We sell drive parts to builders of small tank robots. They have chassis, motors and batteries, and ask us for a ready-made, unpowered rubber track unit, one for each side.

1. A left-hand and a right-hand track module, with the driven end at the rear. 600 modules a year, 300 of each hand.
2. Envelope of one module: 340 mm long, 115 mm high, 80 mm wide over everything. Tread at least 35 mm wide.
3. Mass: 1.3 kg a module at most.
4. Payload: 30 kg. One module must survive carrying all of it (300 N), also on a step's edge anywhere along the track. In a skid turn, 240 N may act sideways under either end.
5. The robot's gear motor gives 1.35 N m at 120 rpm, through a coupling with an 8 mm bore, 15 mm deep. Track speed at 120 rpm: at least 0.55 m/s. The drive must also take 6 N m, where a track under 15 kg slips.
6. The module bolts to a flat chassis wall. Measured forwards and upwards from the drive axis, the wall has two M6 screws at 50 and 94 mm, 28 mm up, and four M4 screws at -20 and 224 mm, each 13 mm above and below. The wall can be cut out around the drive axis and the front wheel, with 20 mm of free depth behind its outer face.
7. The owner must be able to tension and change the tread with hand tools, without opening the frame.
8. Use indoors and outdoors: dust, grit and splashes, but no immersion.
9. We have a general machine shop, and regular suppliers for sheet work, castings, mouldings, printed parts, rubber goods, surface treatment and catalogue parts.

**Design reasoning**

**What the ground does to the module**

Four cases set the sizes. The payload stands on one spot: 300 N upwards. A skid turn pushes 240 N sideways at the bottom of a wheel, about 50 mm below its axle, which tilts the wheel with 12 N m. A slipping track asks for 6 N m at the drive. The tread also needs pretension.

The motor's 1.35 N m is the everyday torque. At a 50 mm pitch radius it gives 27 N of pull a module, or 54 N a pair. That is about 18% of the payload's weight, so the motor, not the module, limits steep climbs.

**A timing belt as the tread**

A moulded track with lugs would grip soft ground better, but needs its own mould for 600 pieces a year. A chain with rubber pads has many joints for grit to enter. I choose a stock double-sided timing belt, section L with 9.525 mm pitch. Its inner teeth take the drive and its outer teeth are the tread. It is slit 40 mm wide.

At 120 rpm, 0.55 m/s needs at least 29 teeth on the wheel; the 115 mm height allows 36. With 33, the pitch diameter is 100.05 mm and the speed is 0.63 m/s. A 76-tooth belt then puts the axles 204.8 mm apart. The track measures 309.4 x 104.6 mm.

At 6 N m the two runs differ by 6 / 0.05 = 120 N. A pretension of 100 N in each run leaves about 40 N in the slack one when driving forwards, so it stays taut. The pretension loads the idler axle with 200 N. In reverse the ground's pull passes round the idler too, and adds to that.

**Keeping the belt on without making the module wider**

Flanges outside a 40 mm belt would need about 49 mm between the side plates, with their screw heads and running room. The present gap is 34 mm, so the module would grow from 70 to 85 mm and miss the width limit.

Instead, the belt supplier grinds two grooves through the inner teeth. A thin disc on each side of each wheel runs in them, 1.5 mm deep and 0.4 mm off the floor. The wheel between the discs is 25 mm wide. The disc screws' heads pass the plates with 0.8 mm to spare.

Both toothed wheels are acetal. In aluminium they would weigh 0.17 kg more, and the module 1.44 kg. In a skid turn the lowest of the eight spokes takes about 12,000 / (4 x 28) + 240 / 8 = 137 N. Over the 8 mm where it is thin, that bends its 9 x 6 mm section with 1.1 N m, or 20 MPa. The payload on the 25 mm of rim between two spokes gives about 18 MPa. Acetal yields near 60 MPa. The belt can lever one disc screw with 240 x 11.7 / 4.5 = 624 N, which is 8 MPa of shear around its 6 mm of thread.

**Two plates inside the loop**

Wheels overhung from one plate would put the tilting moment and the offset payload into that plate at one place. Two plates support each axle on both sides. They are 3.04 mm 6061-T6 sheet, 294 x 90 mm, and lie inside the belt loop, 2.7 mm clear of the tooth tips on the straight runs.

Two 10 mm posts and the support roller's axle join the plates. Their ends stand 1 mm deep in bored seats, which line up the plates; the screws only clamp. Laser cutting gives the outlines; seats, countersinks and two M3 threads in each plate follow. The hands differ only in their plates, whose holes are mirrored about the axle line. There are also open 4 mm holes, four in the outer plate and two in the inner one.

**Six chassis screws, all used**

The two M6 screws alone would leave the front wheel overhanging by 111 mm. Then 240 N x 111 mm = 26.6 N m, which is 192 MPa if the inner plate's 90 x 3.04 mm section takes it alone, before holes and twist. The four M4 screws beside the axles shorten that path, so all six must be fitted.

An M6 thread cut in the plate would have only three turns. Stainless clinch nuts on the inside face take the screws instead. The M4 screws may reach in 10 mm at most: the hub flanges begin 1 mm further.

**The drive end**

The shaft runs in two sealed 608 bearings, 30 mm apart. In the skid turn each can see 12,000 / 30 + 150 = 550 N, or 560 N with the belt's pull at right angles, against a static rating of about 1,370 N. A 7 mm bearing can't sit in a 3 mm plate, so each outer ring stands 1.5 mm in the plate and a turned housing with four M3 screws encloses the rest.

The shaft is 420 stainless, ground on its seats. At 6 N m, even a plain 7.5 mm round would see 72 MPa in torsion, and the 8 mm stub with its flat is larger. The aluminium hub is pressed on a 16 mm seat with a 5 mm key. The key alone gives 6,000 / 9 = 667 N on 11 x 2 mm, or 30 MPa.

**The idler and its tension**

A spring tensioner would give way when the robot reverses and the pull passes round the idler. I use a fixed setting. The axle stands still in slots, and two thin M8 nuts clamp it through blocks, plates, spacers and bearing inner rings. An M4 screw in each block pushes it out, 0.7 mm a turn.

The idler's two 608 bearings are only 15 mm apart, so each sees up to 12,000 / 15 + 150 = 950 N, or 955 N with the belt's pull. That is within the rating, but less generous than at the drive.

The axle is the tightest piece. A block's 400 N, 16.5 mm from the bearing, and the belt's pull bend it with about 6.8 N m, or 135 MPa, and 5 N m on the nuts adds about 62 MPa of tension. Together that is 197 MPa. Annealed 303 yields near 240 MPa, but its standard promises only 190, so the bar must come with a certified yield.

**A roller under the middle**

Without support, the 205 mm lower run would sink on to the plates' edges at a step. An acetal roller of 44 mm stands in the middle, on the tips of the inner teeth, with rims in the belt's grooves. Its two 688 bearings run on a steel axle that is also the third post. Under 300 N each takes 150 N, against a static rating of over 500 N.

The two remaining spans are a compromise. With 100 N in the belt, about 4 x 100 x 2.7 / 102 = 11 N at mid-span would already bring it to bare plate edges. More rollers would help there, but add mass and bearings. Instead, four acetal slide rails lie on the plates' lower edges, one on each plate in each span, 0.3 mm off the tips of the inner teeth. One M3 screw from the inside holds each rail, and the load presses it on to the plate. At a step's edge two rails share the payload: 150 N on one tooth tip of about 3 x 5 mm is 10 MPa. Near a rail's ends, beyond its foot, only 3 x 3 mm bear, which makes 17 MPa, still well within acetal's strength. The belt's rubber teeth are weaker: whether they tear, and the wear and drag under 300 N, have to be tested. The motor's 27 N of pull is only 9% of that load, and rubber on plastic usually drags more, so the robot may stall on such an edge; the brief asks only that the module survives it, so the buyer has to be asked whether a stall is acceptable.

**Making 600 a year**

Turning, milling and laser cutting, with some grinding and one broached keyway, cover every made piece without dies. The toothed wheels are milled half from each side, so a small cutter needs to reach only the middle. Aluminium plates, blocks and discs are anodised. Toothed wheels, roller and slide rails are acetal. Axles and spacers are stainless. Bearings, belt, key, nuts, screws and washers are bought. There are no cables or hoses.

**Assembly and belt change**

The clinch nuts, one tension block and two slide rails go on the inner plate. Roller, posts, drive wheel and idler follow from the open side, and the outer plate, with its own block and rails, closes the frame. Then come the belt, the tension screws and the axle nuts.

To change it, the owner slackens both nuts and screws and slides the idler back 5.3 mm. That frees 10.6 mm of loop; I estimate that lifting the belt over the discs takes 9.5 mm. One nut and one screw lie on the chassis side and are reached through its cut-out.

**Check against the brief**

- Hands and volume: met; both hands share every piece but the plates, and no piece needs a die.
- Envelope: met, 309.4 x 104.6 x 70 mm of 340 x 115 x 80. Tread: met, 40 mm of at least 35.
- Mass: not shown until a first module is weighed, as the limit is 1.3 kg. I estimate 1.27 kg, with 0.55 kg in the frame and its screws, and 1.28 kg with the washers for the wall.
- 300 N on one spot: carried at the wheels and roller, and between them by the slide rails, which keep the belt off the plates. The rails' wear and drag, and the belt's wear on them, are to be tested.
- Skid turn: to be tested. I expect up to about 190 MPa in the inner plate by the first post. It yields near 275 MPa, but turns to both sides reverse the stress, and its long-life fatigue strength is near 95 MPa. Its life must be worked out for the buyer's number of turns, and the plate thickened if that falls short, with the added mass saved elsewhere.
- Speed: met, 0.63 m/s. Drive at 6 N m: met by shaft and key, and by the belt's tension forwards; in reverse, the short slack length at the drive wheel can lose nearly 120 N, more than its 100 N. The pretension has to rise to 120 N, with the idler axle worked out for it, and then be tested.
- Coupling: bore and depth are met, with an 8 mm stub 15 mm long. The coupling must stop just short of the plate, and be under 22 mm across there to pass the housing's screw heads, which the buyer has to confirm.
- Chassis: the six screws fit, and nothing stands more than 15 mm behind the mounting face. The belt's edge runs only 0.04 mm from the mounting face and would rub on a flat wall that reaches past the plate. So washers come in the module's box, to go between plate and wall: one of 1.6 mm for each M6 screw and two of 0.8 mm for each M4 screw. With them the belt runs 1.64 mm from the wall: met.
- Tensioning: met with a key and a spanner, if the chassis's cut-out leaves room for both on the inner side. Belt change: to be tested, as only about 1 mm of loop is spare.
- Dust and splashes: to be tested. The bearings are sealed, but the gap between belt and plates is open to grit, which wears acetal wheels sooner than anodised ones.

**Tests before the release**

The release waits for five tests: the skid turn, the slide rails under 300 N, 6 N m in reverse, the belt change, and dust and splashes. It also waits for the weighing, the idler axle's strength at the higher pretension, the inner plate's fatigue life and the buyer's answers.

design.py (build123d, millimetres) builds the pieces and their assembly, and ends with product, the parts list, where each made piece names the folder of its shop programs. Its other words: bodies: what moves as one, the first standing still; joins: how the copies of a body hold; joints: a tree, each at 0 in the pose drawn; after: joints that move first; holds_by: the pair that keeps a setting, or hand, or load; stops: copies that meet at the end of a range; couples: gears, screws, belts and cables; rolls: how it runs on the floor; order: each copy with the way it comes from, and how far; show: about six seconds of the product at work; comes_out: pulls right out; along: threaded on before the wire is fixed; part_of: the larger machine; in_place: wound, tied or threaded where it sits; carries: the load of its use; yearly: how many are made in a year; spec: the ratings, loads, sizes and flows of such a product; tools: tool points with their payload.

FILE: design.py
"""Unpowered rubber track module for a small tank robot: two toothed wheels and a support roller between two side plates."""

import math

from build123d import *


# The module is sold in pairs. Both hands take the same pieces but for the two plates, whose holes are mirrored about the axle line.
HAND = 1  # 1: the right-hand module, with the drive at the rear; -1: the left-hand one, with its plates and their programs

# Belt: ISO 5296 section L, teeth on both faces, slit to width from a stock sleeve
PITCH = 9.525
BELT_TEETH = 76
BELT_W = 40
TOOTH_H, TOOTH_ROOT, TOOTH_ROUND = 1.9, 4.65, 0.5
FLANK = 20
CORD_TO_LAND = 0.38  # on both faces; with the stock section the track stands 104.6 high
FIRST_TOOTH = 4.5  # along the upper run, from above the drive axis
GUIDE_PLAY, GUIDE_FLANK = 0.2, 10  # two grooves, ground through the inner teeth down to the land, take the side discs' rims
GUIDE_H = 1.5  # of a rim in its groove; the tensioner slackens the belt enough to lift it off

# Toothed wheel: grooves to ISO 5294 section L
WHEEL_TEETH = 33
PITCH_R = WHEEL_TEETH * PITCH / (2 * math.pi)
WHEEL_R = PITCH_R - CORD_TO_LAND
WHEEL_W = 25  # the rim screws' heads just pass the plates
GROOVE_W, GROOVE_H, TIP_ROUND = 3.05, 2.67, 1.0
GROOVE_ROUND = 1.65  # for a cutter that reaches the wheel's middle; it stays clear of the belt's teeth
RECESS_D, WEB_T = 72, 6
SPOKES, SPOKE_W = 8, 9
WINDOW_IN, WINDOW_OUT, WINDOW_ROUND = 28, 43.5, 4.5
RIM_PCD, RIM_THREAD = 84, 8
SPIGOT_D, SPIGOT_H, SPIGOT_PLAY = 75, 1.3, 0.1  # centres a side disc
DISC_D = 2 * (WHEEL_R - TOOTH_H + GUIDE_H)
DISC_T = 1.52  # stock sheet

# Axes; X runs from the drive axis, Z from the axle line
CENTRES = (BELT_TEETH - WHEEL_TEETH) * PITCH / 2
DRIVE_X = -CENTRES / 2
AXIS_Z = PITCH_R + CORD_TO_LAND + TOOTH_H
DRIVE_STEP, IDLER_STEP = 10, 8

# Threads: pitch, tap drill, clearance hole
M3, M4, M6, M8 = 3, 4, 6, 8
THREAD_PITCH = {M3: 0.5, M4: 0.7, M8: 1.25}
TAP_DRILL = {M3: 2.5, M4: 3.3}
CLEAR = {M3: 3.4, M4: 4.5}
CLOSE_CLEAR = {M4: 4.3, M6: 6.4}
WIDE_CLEAR = {M3: 3.6, M4: 5.5}  # where a pilot or a seat locates
SINK_D = {M3: 6.72, M4: 8.96}  # ISO 10642 heads

# Fits and edges
SLIP = 0.01  # g6 off a shaft, H7 in a bearing's seat
PRESS, JOURNAL_PRESS = 0.01, 0.008  # for the ring that turns under its load: N7 in the idler's hub, m5 on the drive shaft
EDGE = 0.3
LEAD_IN = 0.5

# Ball bearings, sealed on both sides: bore, outside, width, outside of the inner ring
BORE = 8
SMALL_D, SMALL_W, SMALL_RING = 16, 5, 10.6  # 688
LARGE_D, LARGE_W, LARGE_RING = 22, 7, 12.5  # 608 with C3 clearance
SMALL_SHOULDER, LARGE_SHOULDER = 13, 19  # bores that touch the outer ring only
SMALL_COLLAR, LARGE_COLLAR = 10.4, 12  # collars that touch the inner ring only
SLEEVE_BORE = 8.1

# Support roller; its rims run in the belt's grooves
ROLLER_D, ROLLER_W = 44, 30
ROLLER_RIM_D, ROLLER_RIM_T = ROLLER_D + 2 * GUIDE_H, 1.5
ROLLER_AT = (102, HAND * (ROLLER_D / 2 + TOOTH_H - WHEEL_R))
ROLLER_PRESS = 0.1  # off the bearing seats, in acetal
FLOAT = 0.1  # of the roller's inner rings along their axle, each way
ROLLER_SHOULDER_AT = ROLLER_W / 2 - SMALL_W - FLOAT

# Side plates and posts
PLATE_H, PLATE_CENTRES = 90, 204
PLATE_T = 3.04  # the stock sheet nearest to 3
GAP = 34
INSIDE = GAP / 2
OUTSIDE = INSIDE + PLATE_T
SHAFT_HOLE = 8.5
POSTS_AT = [(58, 0), (140, 0)]
FRAME_AT = [*POSTS_AT, ROLLER_AT]
POST_D, POST_THREAD, POST_DRILLED, POST_MOUTH = 10, 10, 13, 5.8  # the mouth clears a countersunk head that stands through the inner plate
SEAT_DEPTH, SEAT_PLAY = 1, 0.03  # the posts stand in bored seats, which line up the two plates
POST_L = GAP + 2 * SEAT_DEPTH
SMALL_SPACER_L = INSIDE - ROLLER_W / 2 - FLOAT
OPEN_D = 4
OPEN_AT = [(x, HAND * z) for x in (70, 134) for z in (32.5, -7.5)]

# Slide rails on the plates' lower edges, between the wheels and the roller; they keep the belt off the plates at a step
RAIL_PLAY = 0.3  # off the tips of the belt's inner teeth
RAIL_H = WHEEL_R - TOOTH_H - RAIL_PLAY - PLATE_H / 2
RAIL_L, RAIL_RAMP, RAIL_END = 88, 8, 0.8
FOOT_TOP, FOOT_BASE, FOOT_H, FOOT_T, FOOT_ROUND = 58, 24, 9, 3.2, 1  # the slanted ends clear the wheels, also with the idler slack
RAIL_X = (ROLLER_AT[0] - 48, ROLLER_AT[0] + 48)
RAIL_SCREWS_AT = [(x, HAND * (FOOT_H - PLATE_H) / 2) for x in RAIL_X]

# Chassis mount: all six screws are used, two M6 at the top and two M4 beside each axle, which take the side force of a skid turn
CHASSIS_X = (50, 94)
CHASSIS_AT = [(x, HAND * 28) for x in CHASSIS_X]
PLAIN_AT = [(x, HAND * 14) for x in CHASSIS_X]
END_REACH, END_Z = 20, 13
ENDS_AT = [(x, z) for x in (-END_REACH, PLATE_CENTRES + END_REACH) for z in (END_Z, -END_Z)]  # for screws that reach 10 in at most
CLINCH = {M4: (7.9, 2, 5.4), M6: (11, 4, 8.7)}  # self-clinching nuts in the inside face: body, height, shank
CLINCH_SHANK_L, CLINCH_DEPTH = 0.9, 1.5
CLINCH_AT = {M4: ENDS_AT, M6: CHASSIS_AT}

# Drive bearings: each outer ring stands in a seat in its plate, and the housing shuts it in; the plates spring enough to take up the tolerances along the shaft
MOUNT_PCD, MOUNT_SCREWS = 28, 4
HOUSING_D, HOUSING_T = 36, 7
PILOT_DEPTH, PILOT_RELIEF = 1.5, 0.4  # the plate's seat, and the room behind it for the inner ring
POCKET = LARGE_W - PILOT_DEPTH

# Hubs
HUB_D, HUB_PLAY = 30, 0.06
FLANGE_D, FLANGE_T = 50, 6
HUB_PCD, HUB_SCREWS = 40, 4
HUB_HALF = WEB_T / 2 + FLANGE_T
IDLER_HALF, IDLER_WAIST, RELIEF = 13.5, 12.6, 1  # the waist keeps the centre tube in line when the axle is out

# Drive shaft; the stub takes a standard 8 mm coupling
STUB_L = 15
FLAT_AT, STUB_FLAT_L = 3.5, 12
HUB_BORE, HUB_PRESS = 16, 0.03  # H7/s6
STOP_D, STOP_T = 18, 1.5  # the collar that the hub is pressed against
SHOULDER_AT = INSIDE - POCKET
KEY, KEY_L, KEY_IN_SHAFT, KEY_IN_HUB = 5, 16, 3, 2.3  # DIN 6885 form A
KEY_FLOOR = HUB_BORE / 2 - KEY_IN_SHAFT

# Tensioner
BLOCK_L, BLOCK_H, BLOCK_T, BLOCK_ROUND = 28, 26, 8, 1
BLOCK_HOLES = 20
TRAVEL = 9
BLOCK_SLOT_W, PLATE_SLOT_W = 8.1, 8.6
BLOCK_FACE = OUTSIDE + BLOCK_T
AXLE_L, AXLE_THREAD, AXLE_CHAMFER = 70, 9, 0.8
AXLE_CREST = 7.9  # the M8 threads are topped to this, within 6g, and pass through the bearings
TUBE_L = 8  # as long as the hub's shoulders are apart
IDLER_SEAT_L = IDLER_HALF - TUBE_L / 2
SPACER_L = INSIDE - TUBE_L / 2 - LARGE_W
SPACER_NOSE, SPACER_FOOT_D, SPACER_FOOT_T = 0.7, 16, 3
SHIELD_D = 21.4  # lies in the hub's mouth: keeps dirt out, and the spacer in place when the axle is out
NUT_AF, NUT_T, NUT_TURN = 13, 4, 8
TENSION_SCREW_L = 18

ON_BASE = (Align.CENTER, Align.CENTER, Align.MIN)
FROM_TOP = (Align.CENTER, Align.CENTER, Align.MAX)
SLOPE = math.tan(math.radians(FLANK))


def circle_of(pcd, count, start=0):
    turns = [math.radians(start + 360 * k / count) for k in range(count)]
    return [(pcd / 2 * math.cos(t), pcd / 2 * math.sin(t)) for t in turns]


MOUNT_AT = circle_of(MOUNT_PCD, MOUNT_SCREWS)
RIM_AT = circle_of(RIM_PCD, SPOKES)
HUB_AT = circle_of(HUB_PCD, HUB_SCREWS, 45)
BLOCK_AT = [(x * BLOCK_HOLES / 2, z * BLOCK_HOLES / 2) for x, z in ((1, 1), (-1, 1), (-1, -1), (1, -1))]
BLOCK_SCREWS_AT = [(PLATE_CENTRES + x, z) for x, z in BLOCK_AT]


def rims(part, *rings):
    """The circular edges about Z with these (diameter, height)."""
    circles = part.edges().filter_by(GeomType.CIRCLE)
    return [e for e in circles for d, z in rings if abs(2 * e.radius - d) < 0.005 and (e.arc_center - Vector(0, 0, z)).length < 0.005]


def on_pitch_line(s):
    """The place s along the belt from above the drive axis; its Y points out of the loop."""
    half = CENTRES + math.pi * PITCH_R
    side, s = divmod(s % (2 * half), half)
    wrap = math.degrees(max(s - CENTRES, 0) / PITCH_R)
    return Rot(0, 0, 180 * side) * Pos(min(s, CENTRES) - CENTRES / 2, 0) * Rot(0, 0, -wrap) * Pos(0, PITCH_R)


def make_belt():
    sunk = 0.3  # the teeth reach this far into the corded band
    with BuildSketch() as tooth:
        Trapezoid(TOOTH_ROOT + 2 * sunk * SLOPE, TOOTH_H + sunk, 90 - FLANK, align=(Align.CENTER, Align.MIN))
        fillet(tooth.vertices().group_by(Axis.Y)[-1], TOOTH_ROUND)
    places = [on_pitch_line(FIRST_TOOTH + k * PITCH) for k in range(BELT_TEETH)]
    with BuildSketch() as band:
        SlotCenterToCenter(CENTRES, 2 * (PITCH_R + CORD_TO_LAND))
        SlotCenterToCenter(CENTRES, 2 * WHEEL_R, mode=Mode.SUBTRACT)
        with Locations(*[p * Pos(0, CORD_TO_LAND - sunk) for p in places]):
            add(tooth.sketch)
    # The grooves part each inner tooth into a middle, which meshes, and two ends
    lean = math.tan(math.radians(GUIDE_FLANK))
    near, far = WHEEL_W / 2 - GUIDE_PLAY, WHEEL_W / 2 + DISC_T + GUIDE_PLAY
    with BuildPart() as inner_tooth:
        with BuildSketch():
            with Locations((0, -sunk)):
                add(tooth.sketch)
        extrude(amount=BELT_W / 2, both=True)
        with BuildSketch(Plane.YZ):
            Polygon((-sunk, near + sunk * lean), (TOOTH_H + sunk, near - (TOOTH_H + sunk) * lean), (TOOTH_H + sunk, far + (TOOTH_H + sunk) * lean), (-sunk, far - sunk * lean), align=None)
            mirror(about=Plane.XZ)
        extrude(amount=PITCH / 2, both=True, mode=Mode.SUBTRACT)
    with BuildPart() as belt:
        extrude(band.sketch, amount=BELT_W / 2, both=True)
        with Locations(*[p * Rot(0, 0, 180) * Pos(0, CORD_TO_LAND) for p in places]):
            add(inner_tooth.part)
    return belt.part


def side_plate(inside_z, holes, seats=()):
    """What both plates share, with the inside face at inside_z. The plate's own holes: (diameter, places), and seats: (diameter, depth, places)."""
    turn = Rot(0, 0, 0) if inside_z else Rot(180, 0, 0)
    shared_seats = [(LARGE_D + SLIP, PILOT_DEPTH, [(0, 0)]), (LARGE_SHOULDER, PILOT_DEPTH + PILOT_RELIEF, [(0, 0)]), (POST_D, SEAT_DEPTH, POSTS_AT), (SLEEVE_BORE, SEAT_DEPTH, [ROLLER_AT])]
    with BuildPart() as plate:
        with BuildSketch():
            with Locations((PLATE_CENTRES / 2, 0)):
                SlotCenterToCenter(PLATE_CENTRES, PLATE_H)
            with Locations((PLATE_CENTRES, 0)):
                SlotCenterToCenter(TRAVEL, PLATE_SLOT_W, mode=Mode.SUBTRACT)
            for d, places in [(SHAFT_HOLE, [(0, 0)]), (WIDE_CLEAR[M3], MOUNT_AT), (CLEAR[M4], FRAME_AT), (M3, RAIL_SCREWS_AT), *holes]:
                with Locations(*places):
                    Circle(d / 2, mode=Mode.SUBTRACT)
        extrude(amount=PLATE_T)
        for d, depth, places in [*shared_seats, *seats]:
            with Locations(*[Pos(x, z, inside_z) * turn for x, z in places]):
                Cylinder(d / 2, depth, align=FROM_TOP, mode=Mode.SUBTRACT)
        with Locations(*[Pos(x, z, inside_z) * turn for x, z in BLOCK_SCREWS_AT]):
            CounterSinkHole(CLEAR[M3] / 2, SINK_D[M3] / 2, counter_sink_angle=90)
        chamfer(rims(plate, (LARGE_D + SLIP, inside_z)), EDGE)
    return plate.part


def make_outer_plate():
    return side_plate(0, [(OPEN_D, OPEN_AT)])


def make_inner_plate():
    holes = [(CLOSE_CLEAR[size], places) for size, places in CLINCH_AT.items()]
    seats = [(CLINCH[size][2], CLINCH_DEPTH, places) for size, places in CLINCH_AT.items()]
    blank = side_plate(PLATE_T, [(OPEN_D, PLAIN_AT), *holes], seats)
    with BuildPart() as plate:
        add(blank)
        with Locations(*[Pos(x, z) * Rot(180, 0, 0) for x, z in FRAME_AT]):
            CounterSinkHole(WIDE_CLEAR[M4] / 2, SINK_D[M4] / 2, counter_sink_angle=90)
    return plate.part


def make_slide_rail():
    """It lies on a plate's lower edge, here the X axis, with Y towards the belt; its foot stands on the plate's inside face."""
    half = RAIL_L / 2
    with BuildPart() as rail:
        with BuildSketch():
            Polygon((-half, 0), (half, 0), (half, RAIL_END), (half - RAIL_RAMP, RAIL_H), (RAIL_RAMP - half, RAIL_H), (-half, RAIL_END), align=None)
        extrude(amount=PLATE_T)
        with BuildSketch() as foot:
            Polygon((-FOOT_BASE / 2, -FOOT_H), (FOOT_BASE / 2, -FOOT_H), (FOOT_TOP / 2, RAIL_H), (-FOOT_TOP / 2, RAIL_H), align=None)
            fillet(foot.vertices().group_by(Axis.Y)[-1], FOOT_ROUND)
        extrude(amount=-FOOT_T)
        with Locations((0, -FOOT_H / 2)):
            Hole(CLEAR[M3] / 2)
    return rail.part


def tapped_post(d):
    with BuildPart() as post:
        Cylinder(d / 2, POST_L)
        chamfer(post.edges().filter_by(GeomType.CIRCLE), EDGE)
        with Locations(Pos(0, 0, POST_L / 2), Rot(180, 0, 0) * Pos(0, 0, POST_L / 2)):
            CounterSinkHole(M4 / 2, POST_MOUTH / 2, POST_THREAD, counter_sink_angle=90)
            Cylinder(TAP_DRILL[M4] / 2, POST_DRILLED, align=FROM_TOP, mode=Mode.SUBTRACT)
    return post.part


def make_post():
    return tapped_post(POST_D - SEAT_PLAY)


def make_roller_axle():
    blank = tapped_post(BORE - SLIP)
    with BuildPart() as axle:
        add(blank)
        with BuildSketch():
            Circle(SMALL_COLLAR / 2)
            Circle((BORE - SLIP) / 2, mode=Mode.SUBTRACT)
        extrude(amount=ROLLER_SHOULDER_AT, both=True)
    return axle.part


def make_bearing_housing():
    seat = LARGE_D + SLIP
    with BuildPart() as housing:
        Cylinder(HOUSING_D / 2, HOUSING_T, align=FROM_TOP)
        CounterBoreHole(LARGE_SHOULDER / 2, seat / 2, POCKET)
        chamfer(rims(housing, (HOUSING_D, 0), (HOUSING_D, -HOUSING_T), (seat, 0)), EDGE)
        with Locations(*MOUNT_AT):
            Hole(M3 / 2)
    return housing.part


def make_tension_block():
    with BuildPart() as block:
        with BuildSketch():
            RectangleRounded(BLOCK_L, BLOCK_H, BLOCK_ROUND)
            SlotCenterToCenter(TRAVEL, BLOCK_SLOT_W, mode=Mode.SUBTRACT)
        extrude(amount=BLOCK_T)
        chamfer(block.faces().sort_by(Axis.Z)[-1].outer_wire().edges(), EDGE)
        with Locations(*BLOCK_AT):
            Hole(M3 / 2)
        with BuildSketch(Plane.YZ):
            with Locations((0, BLOCK_T / 2)):
                Circle(M4 / 2)
        extrude(amount=-BLOCK_L / 2, mode=Mode.SUBTRACT)
    return block.part


def make_drive_shaft():
    seat = HUB_BORE + HUB_PRESS
    with BuildPart() as shaft:
        with Locations((0, 0, OUTSIDE)):
            Cylinder((BORE - SLIP) / 2, 2 * OUTSIDE + STUB_L, align=FROM_TOP)
        for d, half in ((BORE + JOURNAL_PRESS, SHOULDER_AT + LARGE_W), (LARGE_COLLAR, SHOULDER_AT), (seat, HUB_HALF)):
            Cylinder(d / 2, 2 * half)
        with Locations((0, 0, -HUB_HALF)):
            Cylinder(STOP_D / 2, STOP_T, align=FROM_TOP)
        chamfer(rims(shaft, (BORE - SLIP, OUTSIDE), (BORE - SLIP, -OUTSIDE - STUB_L), (seat, HUB_HALF)), EDGE)
        with Locations((FLAT_AT, 0, -OUTSIDE - STUB_L)):
            Box(BORE, BORE, STUB_FLAT_L, align=(Align.MIN, Align.CENTER, Align.MIN), mode=Mode.SUBTRACT)
        with BuildSketch(Plane.YZ.offset(KEY_FLOOR)):
            SlotOverall(KEY_L, KEY, rotation=90)
        extrude(amount=KEY, mode=Mode.SUBTRACT)
    return shaft.part


def make_key():
    with BuildPart() as key:
        with BuildSketch(Plane.YZ):
            SlotOverall(KEY_L, KEY, rotation=90)
        extrude(amount=KEY)
    return key.part


def flanged_hub(half):
    """The pilot and tapped flange that carry a toothed wheel."""
    with BuildPart() as hub:
        Cylinder((HUB_D - HUB_PLAY) / 2, 2 * half)
        with Locations((0, 0, -WEB_T / 2)):
            Cylinder(FLANGE_D / 2, FLANGE_T, align=FROM_TOP)
        chamfer(rims(hub, (HUB_D - HUB_PLAY, half), (FLANGE_D, -WEB_T / 2), (FLANGE_D, -HUB_HALF)), LEAD_IN)
        with Locations(*HUB_AT):
            Hole(M4 / 2)
    return hub.part


def make_drive_hub():
    blank = flanged_hub(HUB_HALF)
    with BuildPart() as hub:
        add(blank)
        Hole(HUB_BORE / 2)
        chamfer(rims(hub, (HUB_BORE, HUB_HALF), (HUB_BORE, -HUB_HALF)), EDGE)
        Box(HUB_BORE / 2 + KEY_IN_HUB, KEY, 2 * HUB_HALF, align=(Align.MIN, Align.CENTER, Align.CENTER), mode=Mode.SUBTRACT)
    return hub.part


def make_idler_hub():
    blank, seat = flanged_hub(IDLER_HALF), LARGE_D - PRESS
    with BuildPart() as hub:
        add(blank)
        Hole(IDLER_WAIST / 2)
        with Locations(Pos(0, 0, IDLER_HALF), Rot(180, 0, 0) * Pos(0, 0, IDLER_HALF)):
            Cylinder(seat / 2, IDLER_SEAT_L, align=FROM_TOP, mode=Mode.SUBTRACT)
            Cylinder(LARGE_SHOULDER / 2, IDLER_SEAT_L + RELIEF, align=FROM_TOP, mode=Mode.SUBTRACT)
        chamfer(rims(hub, (seat, IDLER_HALF), (seat, -IDLER_HALF), (HUB_D - HUB_PLAY, -IDLER_HALF)), LEAD_IN)
    return hub.part


def wheel_outline():
    """The toothed rim, with a groove on +X."""
    floor, over = WHEEL_R - GROOVE_H, GROOVE_H + 1
    with BuildSketch() as groove:
        Polygon((floor, -GROOVE_W / 2), (floor + over, -GROOVE_W / 2 - over * SLOPE), (floor + over, GROOVE_W / 2 + over * SLOPE), (floor, GROOVE_W / 2), align=None)
        fillet(groove.vertices().group_by(Axis.X)[0], GROOVE_ROUND)
    with BuildSketch() as rim:
        Circle(WHEEL_R)
        with PolarLocations(0, WHEEL_TEETH):
            add(groove.sketch, mode=Mode.SUBTRACT)
        fillet([v for v in rim.vertices() if abs(math.hypot(v.X, v.Y) - WHEEL_R) < 0.001], TIP_ROUND)
    return rim.sketch


def wheel_windows():
    with BuildSketch() as windows:
        Circle(WINDOW_OUT)
        Circle(WINDOW_IN, mode=Mode.SUBTRACT)
        with PolarLocations(WHEEL_R / 2, SPOKES):
            Rectangle(WHEEL_R, SPOKE_W, mode=Mode.SUBTRACT)
        fillet(windows.vertices(), WINDOW_ROUND)
    return windows.sketch


def make_toothed_wheel():
    outline, windows = wheel_outline(), wheel_windows()
    spigot, top = SPIGOT_D - SPIGOT_PLAY, WHEEL_W / 2 + SPIGOT_H
    with BuildPart() as wheel:
        extrude(outline, amount=WHEEL_W / 2, both=True)
        Cylinder(spigot / 2, 2 * top)
        Hole(HUB_D / 2)
        with Locations(*HUB_AT):
            Hole(CLEAR[M4] / 2)
        with Locations(*RIM_AT):
            Hole(TAP_DRILL[M4] / 2)
        with Locations(Rot(0, 0, 0), Rot(180, 0, 0)):
            with Locations((0, 0, WEB_T / 2)):
                Cylinder(RECESS_D / 2, top, align=ON_BASE, mode=Mode.SUBTRACT)
            with Locations(*[(x, y, WHEEL_W / 2) for x, y in RIM_AT]):
                Cylinder(M4 / 2, RIM_THREAD, align=FROM_TOP, mode=Mode.SUBTRACT)
        chamfer(rims(wheel, (HUB_D, WEB_T / 2), (HUB_D, -WEB_T / 2)), LEAD_IN)
        chamfer(rims(wheel, (spigot, top), (spigot, -top)), EDGE)
        extrude(windows, amount=top, both=True, mode=Mode.SUBTRACT)
    return wheel.part


def make_side_disc():
    """The wheel's flange: it runs in a groove of the belt and keeps it on."""
    with BuildPart() as disc:
        with BuildSketch():
            Circle(DISC_D / 2)
            Circle(SPIGOT_D / 2, mode=Mode.SUBTRACT)
            with Locations(*RIM_AT):
                Circle(CLEAR[M4] / 2, mode=Mode.SUBTRACT)
        extrude(amount=DISC_T)
        chamfer(rims(disc, (DISC_D, 0), (DISC_D, DISC_T)), EDGE)
    return disc.part


def make_idler_axle():
    with BuildPart() as axle:
        Cylinder(AXLE_CREST / 2, AXLE_L)
        Cylinder((BORE - SLIP) / 2, AXLE_L - 2 * AXLE_THREAD)
        chamfer(rims(axle, (AXLE_CREST, AXLE_L / 2), (AXLE_CREST, -AXLE_L / 2)), AXLE_CHAMFER)
    return axle.part


def sleeve(d, length):
    with BuildPart() as tube:
        Cylinder(d / 2, length, align=ON_BASE)
        Hole(SLEEVE_BORE / 2)
        chamfer(rims(tube, (SLEEVE_BORE, 0), (SLEEVE_BORE, length)), EDGE)
    return tube.part


def make_idler_spacer():
    blank = sleeve(LARGE_COLLAR, SPACER_L)
    with BuildPart() as spacer:
        add(blank)
        for d, start, end in ((SHIELD_D, SPACER_NOSE, SPACER_L - SPACER_FOOT_T), (SPACER_FOOT_D, SPACER_L - SPACER_FOOT_T, SPACER_L)):
            with BuildSketch(Plane.XY.offset(start)):
                Circle(d / 2)
                Circle(LARGE_COLLAR / 2, mode=Mode.SUBTRACT)
            extrude(amount=end - start)
        chamfer(rims(spacer, (SPACER_FOOT_D, SPACER_L)), EDGE)
    return spacer.part


def make_centre_tube():
    return sleeve(LARGE_COLLAR, TUBE_L)


def make_small_spacer():
    return sleeve(SMALL_COLLAR, SMALL_SPACER_L)


def make_support_roller():
    with BuildPart() as roller:
        Cylinder(ROLLER_D / 2, ROLLER_W)
        with Locations(Pos(0, 0, WHEEL_W / 2), Rot(180, 0, 0) * Pos(0, 0, WHEEL_W / 2)):
            Cylinder(ROLLER_RIM_D / 2, ROLLER_RIM_T, align=ON_BASE)
        chamfer(rims(roller, *[(ROLLER_RIM_D, way * z) for z in (WHEEL_W / 2, WHEEL_W / 2 + ROLLER_RIM_T) for way in (1, -1)]), EDGE)
        Hole(SMALL_SHOULDER / 2)
        with Locations((0, 0, (ROLLER_W - SMALL_W) / 2), (0, 0, (SMALL_W - ROLLER_W) / 2)):
            Cylinder((SMALL_D - ROLLER_PRESS) / 2, SMALL_W, mode=Mode.SUBTRACT)
        chamfer(rims(roller, *[(d, z) for d in (ROLLER_D, SMALL_D - ROLLER_PRESS) for z in (ROLLER_W / 2, -ROLLER_W / 2)]), LEAD_IN)
    return roller.part


def make_inner_ring(ring_d, width):
    with BuildPart() as ring:
        Cylinder(ring_d / 2, width, align=ON_BASE)
        Hole(BORE / 2)
    return ring.part


def make_outer_ring(ring_d, outside, width):
    """With its balls and seals."""
    with BuildPart() as ring:
        Cylinder(outside / 2, width, align=ON_BASE)
        chamfer(ring.edges().filter_by(GeomType.CIRCLE), EDGE)
        Hole(ring_d / 2 + 0.2)
    return ring.part


def make_screw(kind, d, length):
    """A hexagon socket screw: "cap" ISO 4762, "button" ISO 7380 or "sunk" ISO 10642."""
    head_d, head_h, key = {("cap", M3): (5.5, 3, 2.5), ("cap", M4): (7, 4, 3), ("button", M4): (7.6, 2.2, 2.5), ("sunk", M3): (SINK_D[M3], 0, 2), ("sunk", M4): (SINK_D[M4], 0, 2.5)}[kind, d]
    with BuildPart() as screw:
        Cylinder(d / 2, length, align=FROM_TOP)
        chamfer(rims(screw, (d, -length)), 0.12 * d)
        if kind == "cap":
            Cylinder(head_d / 2, head_h, align=ON_BASE)
            chamfer(rims(screw, (head_d, head_h)), 0.09 * d)
        if kind == "button":
            with BuildSketch(Plane.XZ):
                with BuildLine():
                    Polyline((0.4 * d, head_h), (0, head_h), (0, 0), (head_d / 2, 0), (head_d / 2, 0.08 * d))
                    RadiusArc((head_d / 2, 0.08 * d), (0.4 * d, head_h), -1.1 * d)
                make_face()
            revolve(axis=Axis.Z)
        if kind == "sunk":
            Cone(d / 2, head_d / 2, (head_d - d) / 2, align=FROM_TOP)
        with BuildSketch(Plane.XY.offset(head_h)):
            RegularPolygon(key / 2, 6, major_radius=False)
        extrude(amount=-0.55 * d if kind == "cap" else -0.4 * d, mode=Mode.SUBTRACT)
    return screw.part


def make_axle_nut():
    with BuildPart() as nut:
        Cylinder(NUT_AF / 2 + 1.4, NUT_T, align=ON_BASE)
        chamfer(nut.edges().filter_by(GeomType.CIRCLE), 1.4)
        with BuildSketch():
            RegularPolygon(NUT_AF / 2, 6, major_radius=False)
        extrude(amount=NUT_T, mode=Mode.INTERSECT)
        Hole(M8 / 2)
    return nut.part


def make_clinch_nut(size):
    body, height, shank = CLINCH[size]
    with BuildPart() as nut:
        Cylinder(body / 2, height, align=ON_BASE)
        Cylinder(shank / 2, CLINCH_SHANK_L, align=FROM_TOP)
        Hole(size / 2)
    return nut.part


def axis_at(x, z):
    """A frame on the middle plane, at that place of a plate; its Z points out of the outer face."""
    return Pos(DRIVE_X, 0, AXIS_Z) * Rot(90 * HAND, 0, 0) * Pos(x, z)


def both(frame, out):
    """On the outer and on the inner side of a frame, that far from the middle plane, Z pointing away from it."""
    return [frame * Pos(0, 0, out), frame * Rot(180, 0, 0) * Pos(0, 0, out)]


def in_mesh(s, step):
    """The turn of a wheel whose groove takes the belt's tooth that lies s past the top of it."""
    return Rot(0, 0, 90 - math.degrees((s - step * PITCH) / PITCH_R))


MIDDLE = axis_at(0, 0)
DRIVE = MIDDLE * in_mesh(FIRST_TOOTH - PITCH, DRIVE_STEP)
AXLE = axis_at(CENTRES, 0)
IDLER = AXLE * in_mesh((FIRST_TOOTH - CENTRES) % PITCH - PITCH, IDLER_STEP)
ROLLER = axis_at(*ROLLER_AT)
BLOCKS = axis_at(PLATE_CENTRES, 0)
RAILS = [axis_at(x, -HAND * PLATE_H / 2) * Rot(0, 0, 90 + 90 * HAND) * Rot(0, turn, 0) * Pos(0, 0, INSIDE) for turn in (0, 180) for x in RAIL_X]  # two on the outer plate, then two on the inner one
TURNED_OVER = Rot(180, 0, 0)

if __name__ == "__main__":
    post, housing, block = make_post(), make_bearing_housing(), make_tension_block()
    wheel, disc = make_toothed_wheel(), make_side_disc()
    idler_spacer, small_spacer, nut = make_idler_spacer(), make_small_spacer(), make_axle_nut()
    small_inner, small_outer = make_inner_ring(SMALL_RING, SMALL_W), make_outer_ring(SMALL_RING, SMALL_D, SMALL_W)
    large_inner, large_outer = make_inner_ring(LARGE_RING, LARGE_W), make_outer_ring(LARGE_RING, LARGE_D, LARGE_W)
    mount_screw, frame_screw, tension_screw = make_screw("cap", M3, 8), make_screw("cap", M4, 10), make_screw("cap", M4, TENSION_SCREW_L)
    block_screw, flush_screw = make_screw("sunk", M3, 10), make_screw("sunk", M4, 10)
    disc_screw, wheel_screw = make_screw("button", M4, 8), make_screw("button", M4, 12)
    chassis_nut, end_nut = make_clinch_nut(M6), make_clinch_nut(M4)
    rail, rail_screw = make_slide_rail(), make_screw("cap", M3, 6)
    small_seats = both(ROLLER, ROLLER_W / 2 - SMALL_W)
    large_seats = both(AXLE, TUBE_L / 2) + both(MIDDLE, SHOULDER_AT)
    wheel_faces = both(DRIVE, WHEEL_W / 2) + both(IDLER, WHEEL_W / 2)
    assembly = Compound(children=[
        axis_at(CENTRES / 2, 0) * make_belt(),  # Belt-1
        MIDDLE * Pos(0, 0, INSIDE) * make_outer_plate(),  # Outer plate-1
        MIDDLE * Pos(0, 0, -OUTSIDE) * make_inner_plate(),  # Inner plate-1
        *[axis_at(*at) * Pos(0, 0, -INSIDE) * chassis_nut for at in CHASSIS_AT],  # Chassis nut
        *[axis_at(*at) * Pos(0, 0, -INSIDE) * end_nut for at in ENDS_AT],  # End nut
        *[axis_at(*at) * post for at in POSTS_AT],  # Post
        *[axis_at(*at) * Pos(0, 0, OUTSIDE) * frame_screw for at in FRAME_AT],  # Frame screw
        *[axis_at(*at) * TURNED_OVER * Pos(0, 0, OUTSIDE) * flush_screw for at in FRAME_AT],  # Flush screw
        *[place * housing for place in both(MIDDLE, INSIDE)],  # Bearing housing
        *[place * Pos(*at) * mount_screw for place in both(MIDDLE, OUTSIDE) for at in MOUNT_AT],  # Mount screw
        *[place * small_inner for place in small_seats],  # Small inner ring
        *[place * small_outer for place in small_seats],  # Small outer ring
        DRIVE * make_drive_shaft(),  # Drive shaft-1
        DRIVE * make_drive_hub(),  # Drive hub-1
        DRIVE * Pos(KEY_FLOOR, 0, 0) * make_key(),  # Key-1
        *[place * wheel for place in (DRIVE, IDLER)],  # Toothed wheel
        *[place * Pos(*at, WEB_T / 2) * wheel_screw for place in (DRIVE, IDLER) for at in HUB_AT],  # Wheel screw
        *[place * disc for place in wheel_faces],  # Side disc
        *[place * Pos(*at, DISC_T) * disc_screw for place in wheel_faces for at in RIM_AT],  # Disc screw
        IDLER * make_idler_hub(),  # Idler hub-1
        *[place * large_inner for place in large_seats],  # Large inner ring
        *[place * large_outer for place in large_seats],  # Large outer ring
        AXLE * make_idler_axle(),  # Idler axle-1
        AXLE * Pos(0, 0, -TUBE_L / 2) * make_centre_tube(),  # Centre tube-1
        *[place * idler_spacer for place in both(AXLE, INSIDE - SPACER_L)],  # Idler spacer
        *[place * block for place in both(BLOCKS, OUTSIDE)],  # Tension block
        *[place * Pos(*at) * TURNED_OVER * block_screw for place in both(BLOCKS, INSIDE) for at in BLOCK_AT],  # Block screw
        *[place * rail for place in RAILS],  # Slide rail
        *[place * Pos(0, -FOOT_H / 2, -FOOT_T) * TURNED_OVER * rail_screw for place in RAILS],  # Rail screw
        *[place * Pos(-(BORE - SLIP) / 2 - TENSION_SCREW_L, 0) * Rot(0, -90, 0) * tension_screw for place in both(AXLE, OUTSIDE + BLOCK_T / 2)],  # Tension screw
        *[place * Rot(0, 0, NUT_TURN) * nut for place in both(AXLE, BLOCK_FACE)],  # Axle nut
        ROLLER * make_support_roller(),  # Support roller-1
        ROLLER * make_roller_axle(),  # Roller axle-1
        *[place * small_spacer for place in both(ROLLER, ROLLER_W / 2)],  # Small spacer
    ])


def copies(piece, first, last):
    return [f"{piece}-{k}" for k in range(first, last + 1)]


def point(x, y, z):
    return [DRIVE_X + x, HAND * y, AXIS_Z + HAND * z]


def bearing(size, k):
    return [f"{size} inner ring-{k}", f"{size} outer ring-{k}"]


def put(what, way=None, travel=20):
    what = [what] if isinstance(what, str) else what
    return {"put": what, "from": way, "travel": travel} if way else {"put": what}


def wheel_parts(k):
    return [f"Toothed wheel-{k}", *copies("Wheel screw", 4 * k - 3, 4 * k), *copies("Side disc", 2 * k - 1, 2 * k), *copies("Disc screw", 16 * k - 15, 16 * k)]


def wheel_steps(k):
    return [
        put(f"Toothed wheel-{k}", FRONT, 40), put(copies("Wheel screw", 4 * k - 3, 4 * k), FRONT, 25),
        put(f"Side disc-{2 * k - 1}", FRONT, 30), put(copies("Disc screw", 16 * k - 15, 16 * k - 8), FRONT),
        put(f"Side disc-{2 * k}", BACK, 30), put(copies("Disc screw", 16 * k - 7, 16 * k), BACK),
    ]


def block_steps(k, outward, inward):
    return [put(f"Tension block-{k}", outward), put(copies("Block screw", 4 * k - 3, 4 * k), inward)]


def rail_steps(k, inward):
    return [put(copies("Slide rail", 2 * k - 1, 2 * k), inward), put(copies("Rail screw", 2 * k - 1, 2 * k), inward)]


def housing_steps(k, outward):
    """A drive bearing, in its housing, is pressed on the shaft by its inner ring."""
    return [{"group": f"housing {k}", "steps": [put(f"Bearing housing-{k}"), put(bearing("Large", k + 2), outward)]}, put(f"@housing {k}", outward, 40)]


def made(folder, material, finish):
    return {"folder": folder, "material": material, "finish": finish}


def fastener(standard):
    return {"bought": standard, "finish": "stainless steel"}


FRONT, BACK, OVER_KEY = [0, -HAND, 0], [0, HAND, 0], list(Plane(DRIVE).x_dir)
ALLOY, STAINLESS = "aluminium 6061-T6", "stainless steel 303"
TEAL = "#1cb4c6 anodised aluminium"
SLACK_END = PLATE_CENTRES - TRAVEL / 2 - CENTRES  # of the slots, from where the idler stands
TAUT_END = 0.7  # where the belt stops the idler; the slots go 3 further, which only a longer belt can use
SCREW_OUT = PLATE_CENTRES - BLOCK_L / 2 - (CENTRES - BORE / 2) - 0.5
NUT_OFF = AXLE_L / 2 - BLOCK_FACE + 0.5
SCREW_TURN = 360 / THREAD_PITCH[M4]  # degrees a millimetre
BACKED_OFF = {"outer screw": SLACK_END * SCREW_TURN, "inner screw": SLACK_END * SCREW_TURN}
NUTS_FREE = {"outer nut": 90, "inner nut": 90}
CLINCH_NUTS = [*copies("Chassis nut", 1, 2), *copies("End nut", 1, 4)]

# The module has no electrics: motor, driver, encoder and battery are the chassis's, and are not sold with it.
product = {
    "name": "Rubber track module 310 x 106 x 40",
    "yearly": 600,  # 300 of each hand
    "part_of": "tracked robot chassis",
    "pieces": {
        "Outer plate": made("outer_plate", ALLOY, TEAL),
        "Inner plate": made("inner_plate", ALLOY, TEAL),
        "Tension block": made("tension_block", ALLOY, TEAL),
        "Side disc": made("side_disc", ALLOY, TEAL),
        "Toothed wheel": made("toothed_wheel", "acetal (POM)", "#202224 plastic"),
        "Drive hub": made("drive_hub", ALLOY, "aluminium"),
        "Idler hub": made("idler_hub", ALLOY, "aluminium"),
        "Bearing housing": made("bearing_housing", ALLOY, "aluminium"),
        "Support roller": made("support_roller", "acetal (POM)", "light grey plastic"),
        "Slide rail": made("slide_rail", "acetal (POM)", "light grey plastic"),
        "Post": made("post", ALLOY, "aluminium"),
        "Drive shaft": made("drive_shaft", "stainless steel 420", "stainless steel"),
        "Idler axle": made("idler_axle", STAINLESS, "stainless steel"),
        "Roller axle": made("roller_axle", STAINLESS, "stainless steel"),
        "Idler spacer": made("idler_spacer", STAINLESS, "stainless steel"),
        "Centre tube": made("centre_tube", STAINLESS, "stainless steel"),
        "Small spacer": made("small_spacer", STAINLESS, "stainless steel"),
        "Belt": {"bought": "double-sided timing belt ISO 5296 285 DL, 76 teeth, slit 40 wide and grooved twice by its supplier", "material": "rubber CR", "finish": "#3a3633 rubber", "grams": 130},
        "Small inner ring": {"bought": "BEARING 688"},
        "Small outer ring": {"bought": "BEARING 688"},
        "Large inner ring": {"bought": "BEARING 608"},
        "Large outer ring": {"bought": "BEARING 608"},
        "Key": {"bought": "parallel key DIN 6885 A 5x5x16", "material": "stainless steel 316", "finish": "stainless steel", "grams": 3},
        "Chassis nut": fastener("CLINCH M6"),
        "End nut": fastener("CLINCH M4"),
        # Every screw has a locking patch on its thread
        "Frame screw": fastener("ISO4762 M4x10"),
        "Flush screw": fastener("ISO10642 M4x10"),
        "Mount screw": fastener("ISO4762 M3x8"),
        "Block screw": fastener("ISO10642 M3x10"),
        "Rail screw": fastener("ISO4762 M3x6"),
        "Tension screw": fastener("ISO4762 M4x18"),
        "Wheel screw": fastener("ISO7380 M4x12"),
        "Disc screw": fastener("ISO7380 M4x8"),
        "Axle nut": fastener("ISO4035 M8"),  # tightened to 5 N m
        # Loose in the box, to go between plate and wall: two M6 washers of 1.6 and eight M4 washers of 0.8
    },
    "bodies": {
        "frame": ["Inner plate-1"],
        "drive wheel": ["Drive shaft-1", "Drive hub-1", "Key-1", *copies("Large inner ring", 3, 4), *wheel_parts(1)],
        "idler axle": ["Idler axle-1", "Centre tube-1", *copies("Idler spacer", 1, 2), *copies("Large inner ring", 1, 2)],
        "idler wheel": ["Idler hub-1", *copies("Large outer ring", 1, 2), *wheel_parts(2)],
        "roller": ["Support roller-1", *copies("Small outer ring", 1, 2)],
        "outer nut": ["Axle nut-1"], "inner nut": ["Axle nut-2"],
        "outer screw": ["Tension screw-1"], "inner screw": ["Tension screw-2"],
    },
    "joins": [  # each is pressed home against a shoulder; the idler's second bearing with a drift that bears on both its rings
        ["Drive hub-1", "Drive shaft-1", "press"],
        *[[ring, "Drive shaft-1", "press"] for ring in copies("Large inner ring", 3, 4)],
        *[[ring, "Support roller-1", "press"] for ring in copies("Small outer ring", 1, 2)],
        *[[ring, "Idler hub-1", "press"] for ring in copies("Large outer ring", 1, 2)],
        *[[nut, "Inner plate-1", "press"] for nut in CLINCH_NUTS],
    ],
    "joints": [
        {"name": "drive", "type": "hinge", "on": "frame", "moves": "drive wheel", "at": point(0, 0, 0), "axis": BACK},
        {"name": "tension", "type": "slide", "on": "frame", "moves": "idler axle", "at": point(CENTRES, 0, 0), "axis": [1, 0, 0],
         "range": [SLACK_END, TAUT_END], "after": {**NUTS_FREE, **BACKED_OFF}, "holds_by": ["Axle nut-1", "Tension block-1"]},
        {"name": "idler", "type": "hinge", "on": "idler axle", "moves": "idler wheel", "at": point(CENTRES, 0, 0), "axis": BACK},
        {"name": "roller", "type": "hinge", "on": "frame", "moves": "roller", "at": point(ROLLER_AT[0], 0, ROLLER_AT[1]), "axis": BACK},
        *[{"name": f"{side} nut", "type": "screw", "on": "idler axle", "moves": f"{side} nut", "at": point(CENTRES, way * BLOCK_FACE, 0), "axis": [0, way * HAND, 0],
           "pitch": THREAD_PITCH[M8], "range": [0, 360 * NUT_OFF / THREAD_PITCH[M8]], "comes_out": True} for side, way in (("outer", -1), ("inner", 1))],
        *[{"name": f"{side} screw", "type": "screw", "on": "frame", "moves": f"{side} screw", "at": point(PLATE_CENTRES - BLOCK_L / 2, way * (OUTSIDE + BLOCK_T / 2), 0), "axis": [1, 0, 0],
           "pitch": THREAD_PITCH[M4], "range": [SCREW_OUT * SCREW_TURN, TAUT_END * SCREW_TURN], "after": {**NUTS_FREE, "tension": TAUT_END}, "comes_out": True} for side, way in (("outer", -1), ("inner", 1))],
    ],
    "couples": [
        {"follows": "idler", "drive": "drive", "between": ["Toothed wheel-2", "Toothed wheel-1"], "belt": "Belt-1"},
        {"follows": "roller", "drive": "drive", "between": ["Support roller-1", "Toothed wheel-1"], "belt": "Belt-1"},  # it is not wrapped, but rolls on the tips of the inner teeth
    ],
    "order": [
        put("Inner plate-1"), put(CLINCH_NUTS, FRONT), *block_steps(2, BACK, FRONT), *rail_steps(2, FRONT),
        {"group": "roller", "steps": [
            put("Support roller-1"), put(bearing("Small", 2), BACK), put("Roller axle-1", FRONT, 40), put(bearing("Small", 1), FRONT),
            put("Small spacer-1", FRONT), put("Small spacer-2", BACK)]},
        put("@roller", FRONT, 40), put(copies("Post", 1, 2), FRONT), put(copies("Flush screw", 1, 3), BACK),
        {"group": "drive wheel", "steps": [
            put("Drive shaft-1"), put("Key-1", OVER_KEY), put("Drive hub-1", FRONT, 40), *wheel_steps(1), *housing_steps(1, FRONT), *housing_steps(2, BACK)]},
        put("@drive wheel", FRONT, 60), put(copies("Mount screw", 5, 8), BACK),
        {"group": "idler wheel", "steps": [
            put("Idler hub-1"), put(bearing("Large", 2), BACK), put("Centre tube-1", FRONT), put(bearing("Large", 1), FRONT), *wheel_steps(2),
            put("Idler axle-1", FRONT, 60), put("Idler spacer-1", FRONT, 30), put("Idler spacer-2", BACK, 30)]},
        put("@idler wheel", FRONT, 60),
        {"group": "outer side", "steps": [put("Outer plate-1"), *block_steps(1, FRONT, BACK), *rail_steps(1, BACK)]},
        put("@outer side", FRONT, 40), put(copies("Frame screw", 1, 3), FRONT), put(copies("Mount screw", 1, 4), FRONT),
        {"put": ["Belt-1"], "in_place": "wound"},  # it is endless, and is slipped over the closed frame with the idler at the slack end of its slots
        put(copies("Tension screw", 1, 2), [-1, 0, 0]), put("Axle nut-1", FRONT), put("Axle nut-2", BACK),
    ],
    "show": [
        {"move": {"drive": 540}, "seconds": 2, "steady": True},
        {"move": NUTS_FREE, "seconds": 0.4},
        {"move": {**BACKED_OFF, "tension": SLACK_END}, "seconds": 0.8},
        {"move": dict.fromkeys([*BACKED_OFF, "tension"], 0), "seconds": 0.8},
        {"move": dict.fromkeys(NUTS_FREE, 0), "seconds": 0.4},
        {"move": {"drive": 0}, "seconds": 2, "steady": True},
    ],
    "rolls": {"along": [1, 0, 0], "wheels": [["drive", "Toothed wheel-1"]], "driven_by": "drive"},
    "stops": [{"joint": "tension", "at": SLACK_END, "between": ["Idler axle-1", "Tension block-1"]}],
    "tools": [{"on": "Inner plate-1", "at": point(sum(CHASSIS_X) / 2, OUTSIDE, CHASSIS_AT[0][1]), "payload_kg": 30}],
    "carries": [{"on": ["Inner plate-1"], "newtons": 300}],
    "spec": {
        "size": [310, None, 105.9],
        "grams": 1300,
        "mates": [["Chassis nut-1", "M6"], ["End nut-1", "M4"]],
        "loads": [
            {"joint": "drive", "newton_metres": 6},  # the torque at which a track under 15 kg slips on the ground
            {"on": "Idler axle-1", "newtons": 200, "way": [-1, 0, 0]},  # 100 N in each run of the belt
            *[{"on": copy, "newtons": 300, "way": [0, 0, 1]} for copy in ("Support roller-1", *copies("Toothed wheel", 1, 2))],  # the whole payload on a step's edge
            *[{"on": copy, "newtons": 150, "way": [0, 0, 1]} for copy in copies("Slide rail", 1, 4)],  # two rails share it
            *[{"on": f"Toothed wheel-{k}", "newtons": 240, "way": way, "at": [DRIVE_X + x, 0, AXIS_Z - WHEEL_R]} for k, x, way in ((1, 0, BACK), (2, CENTRES, FRONT))],  # a skid turn with it on one wheel
        ],
    },
}
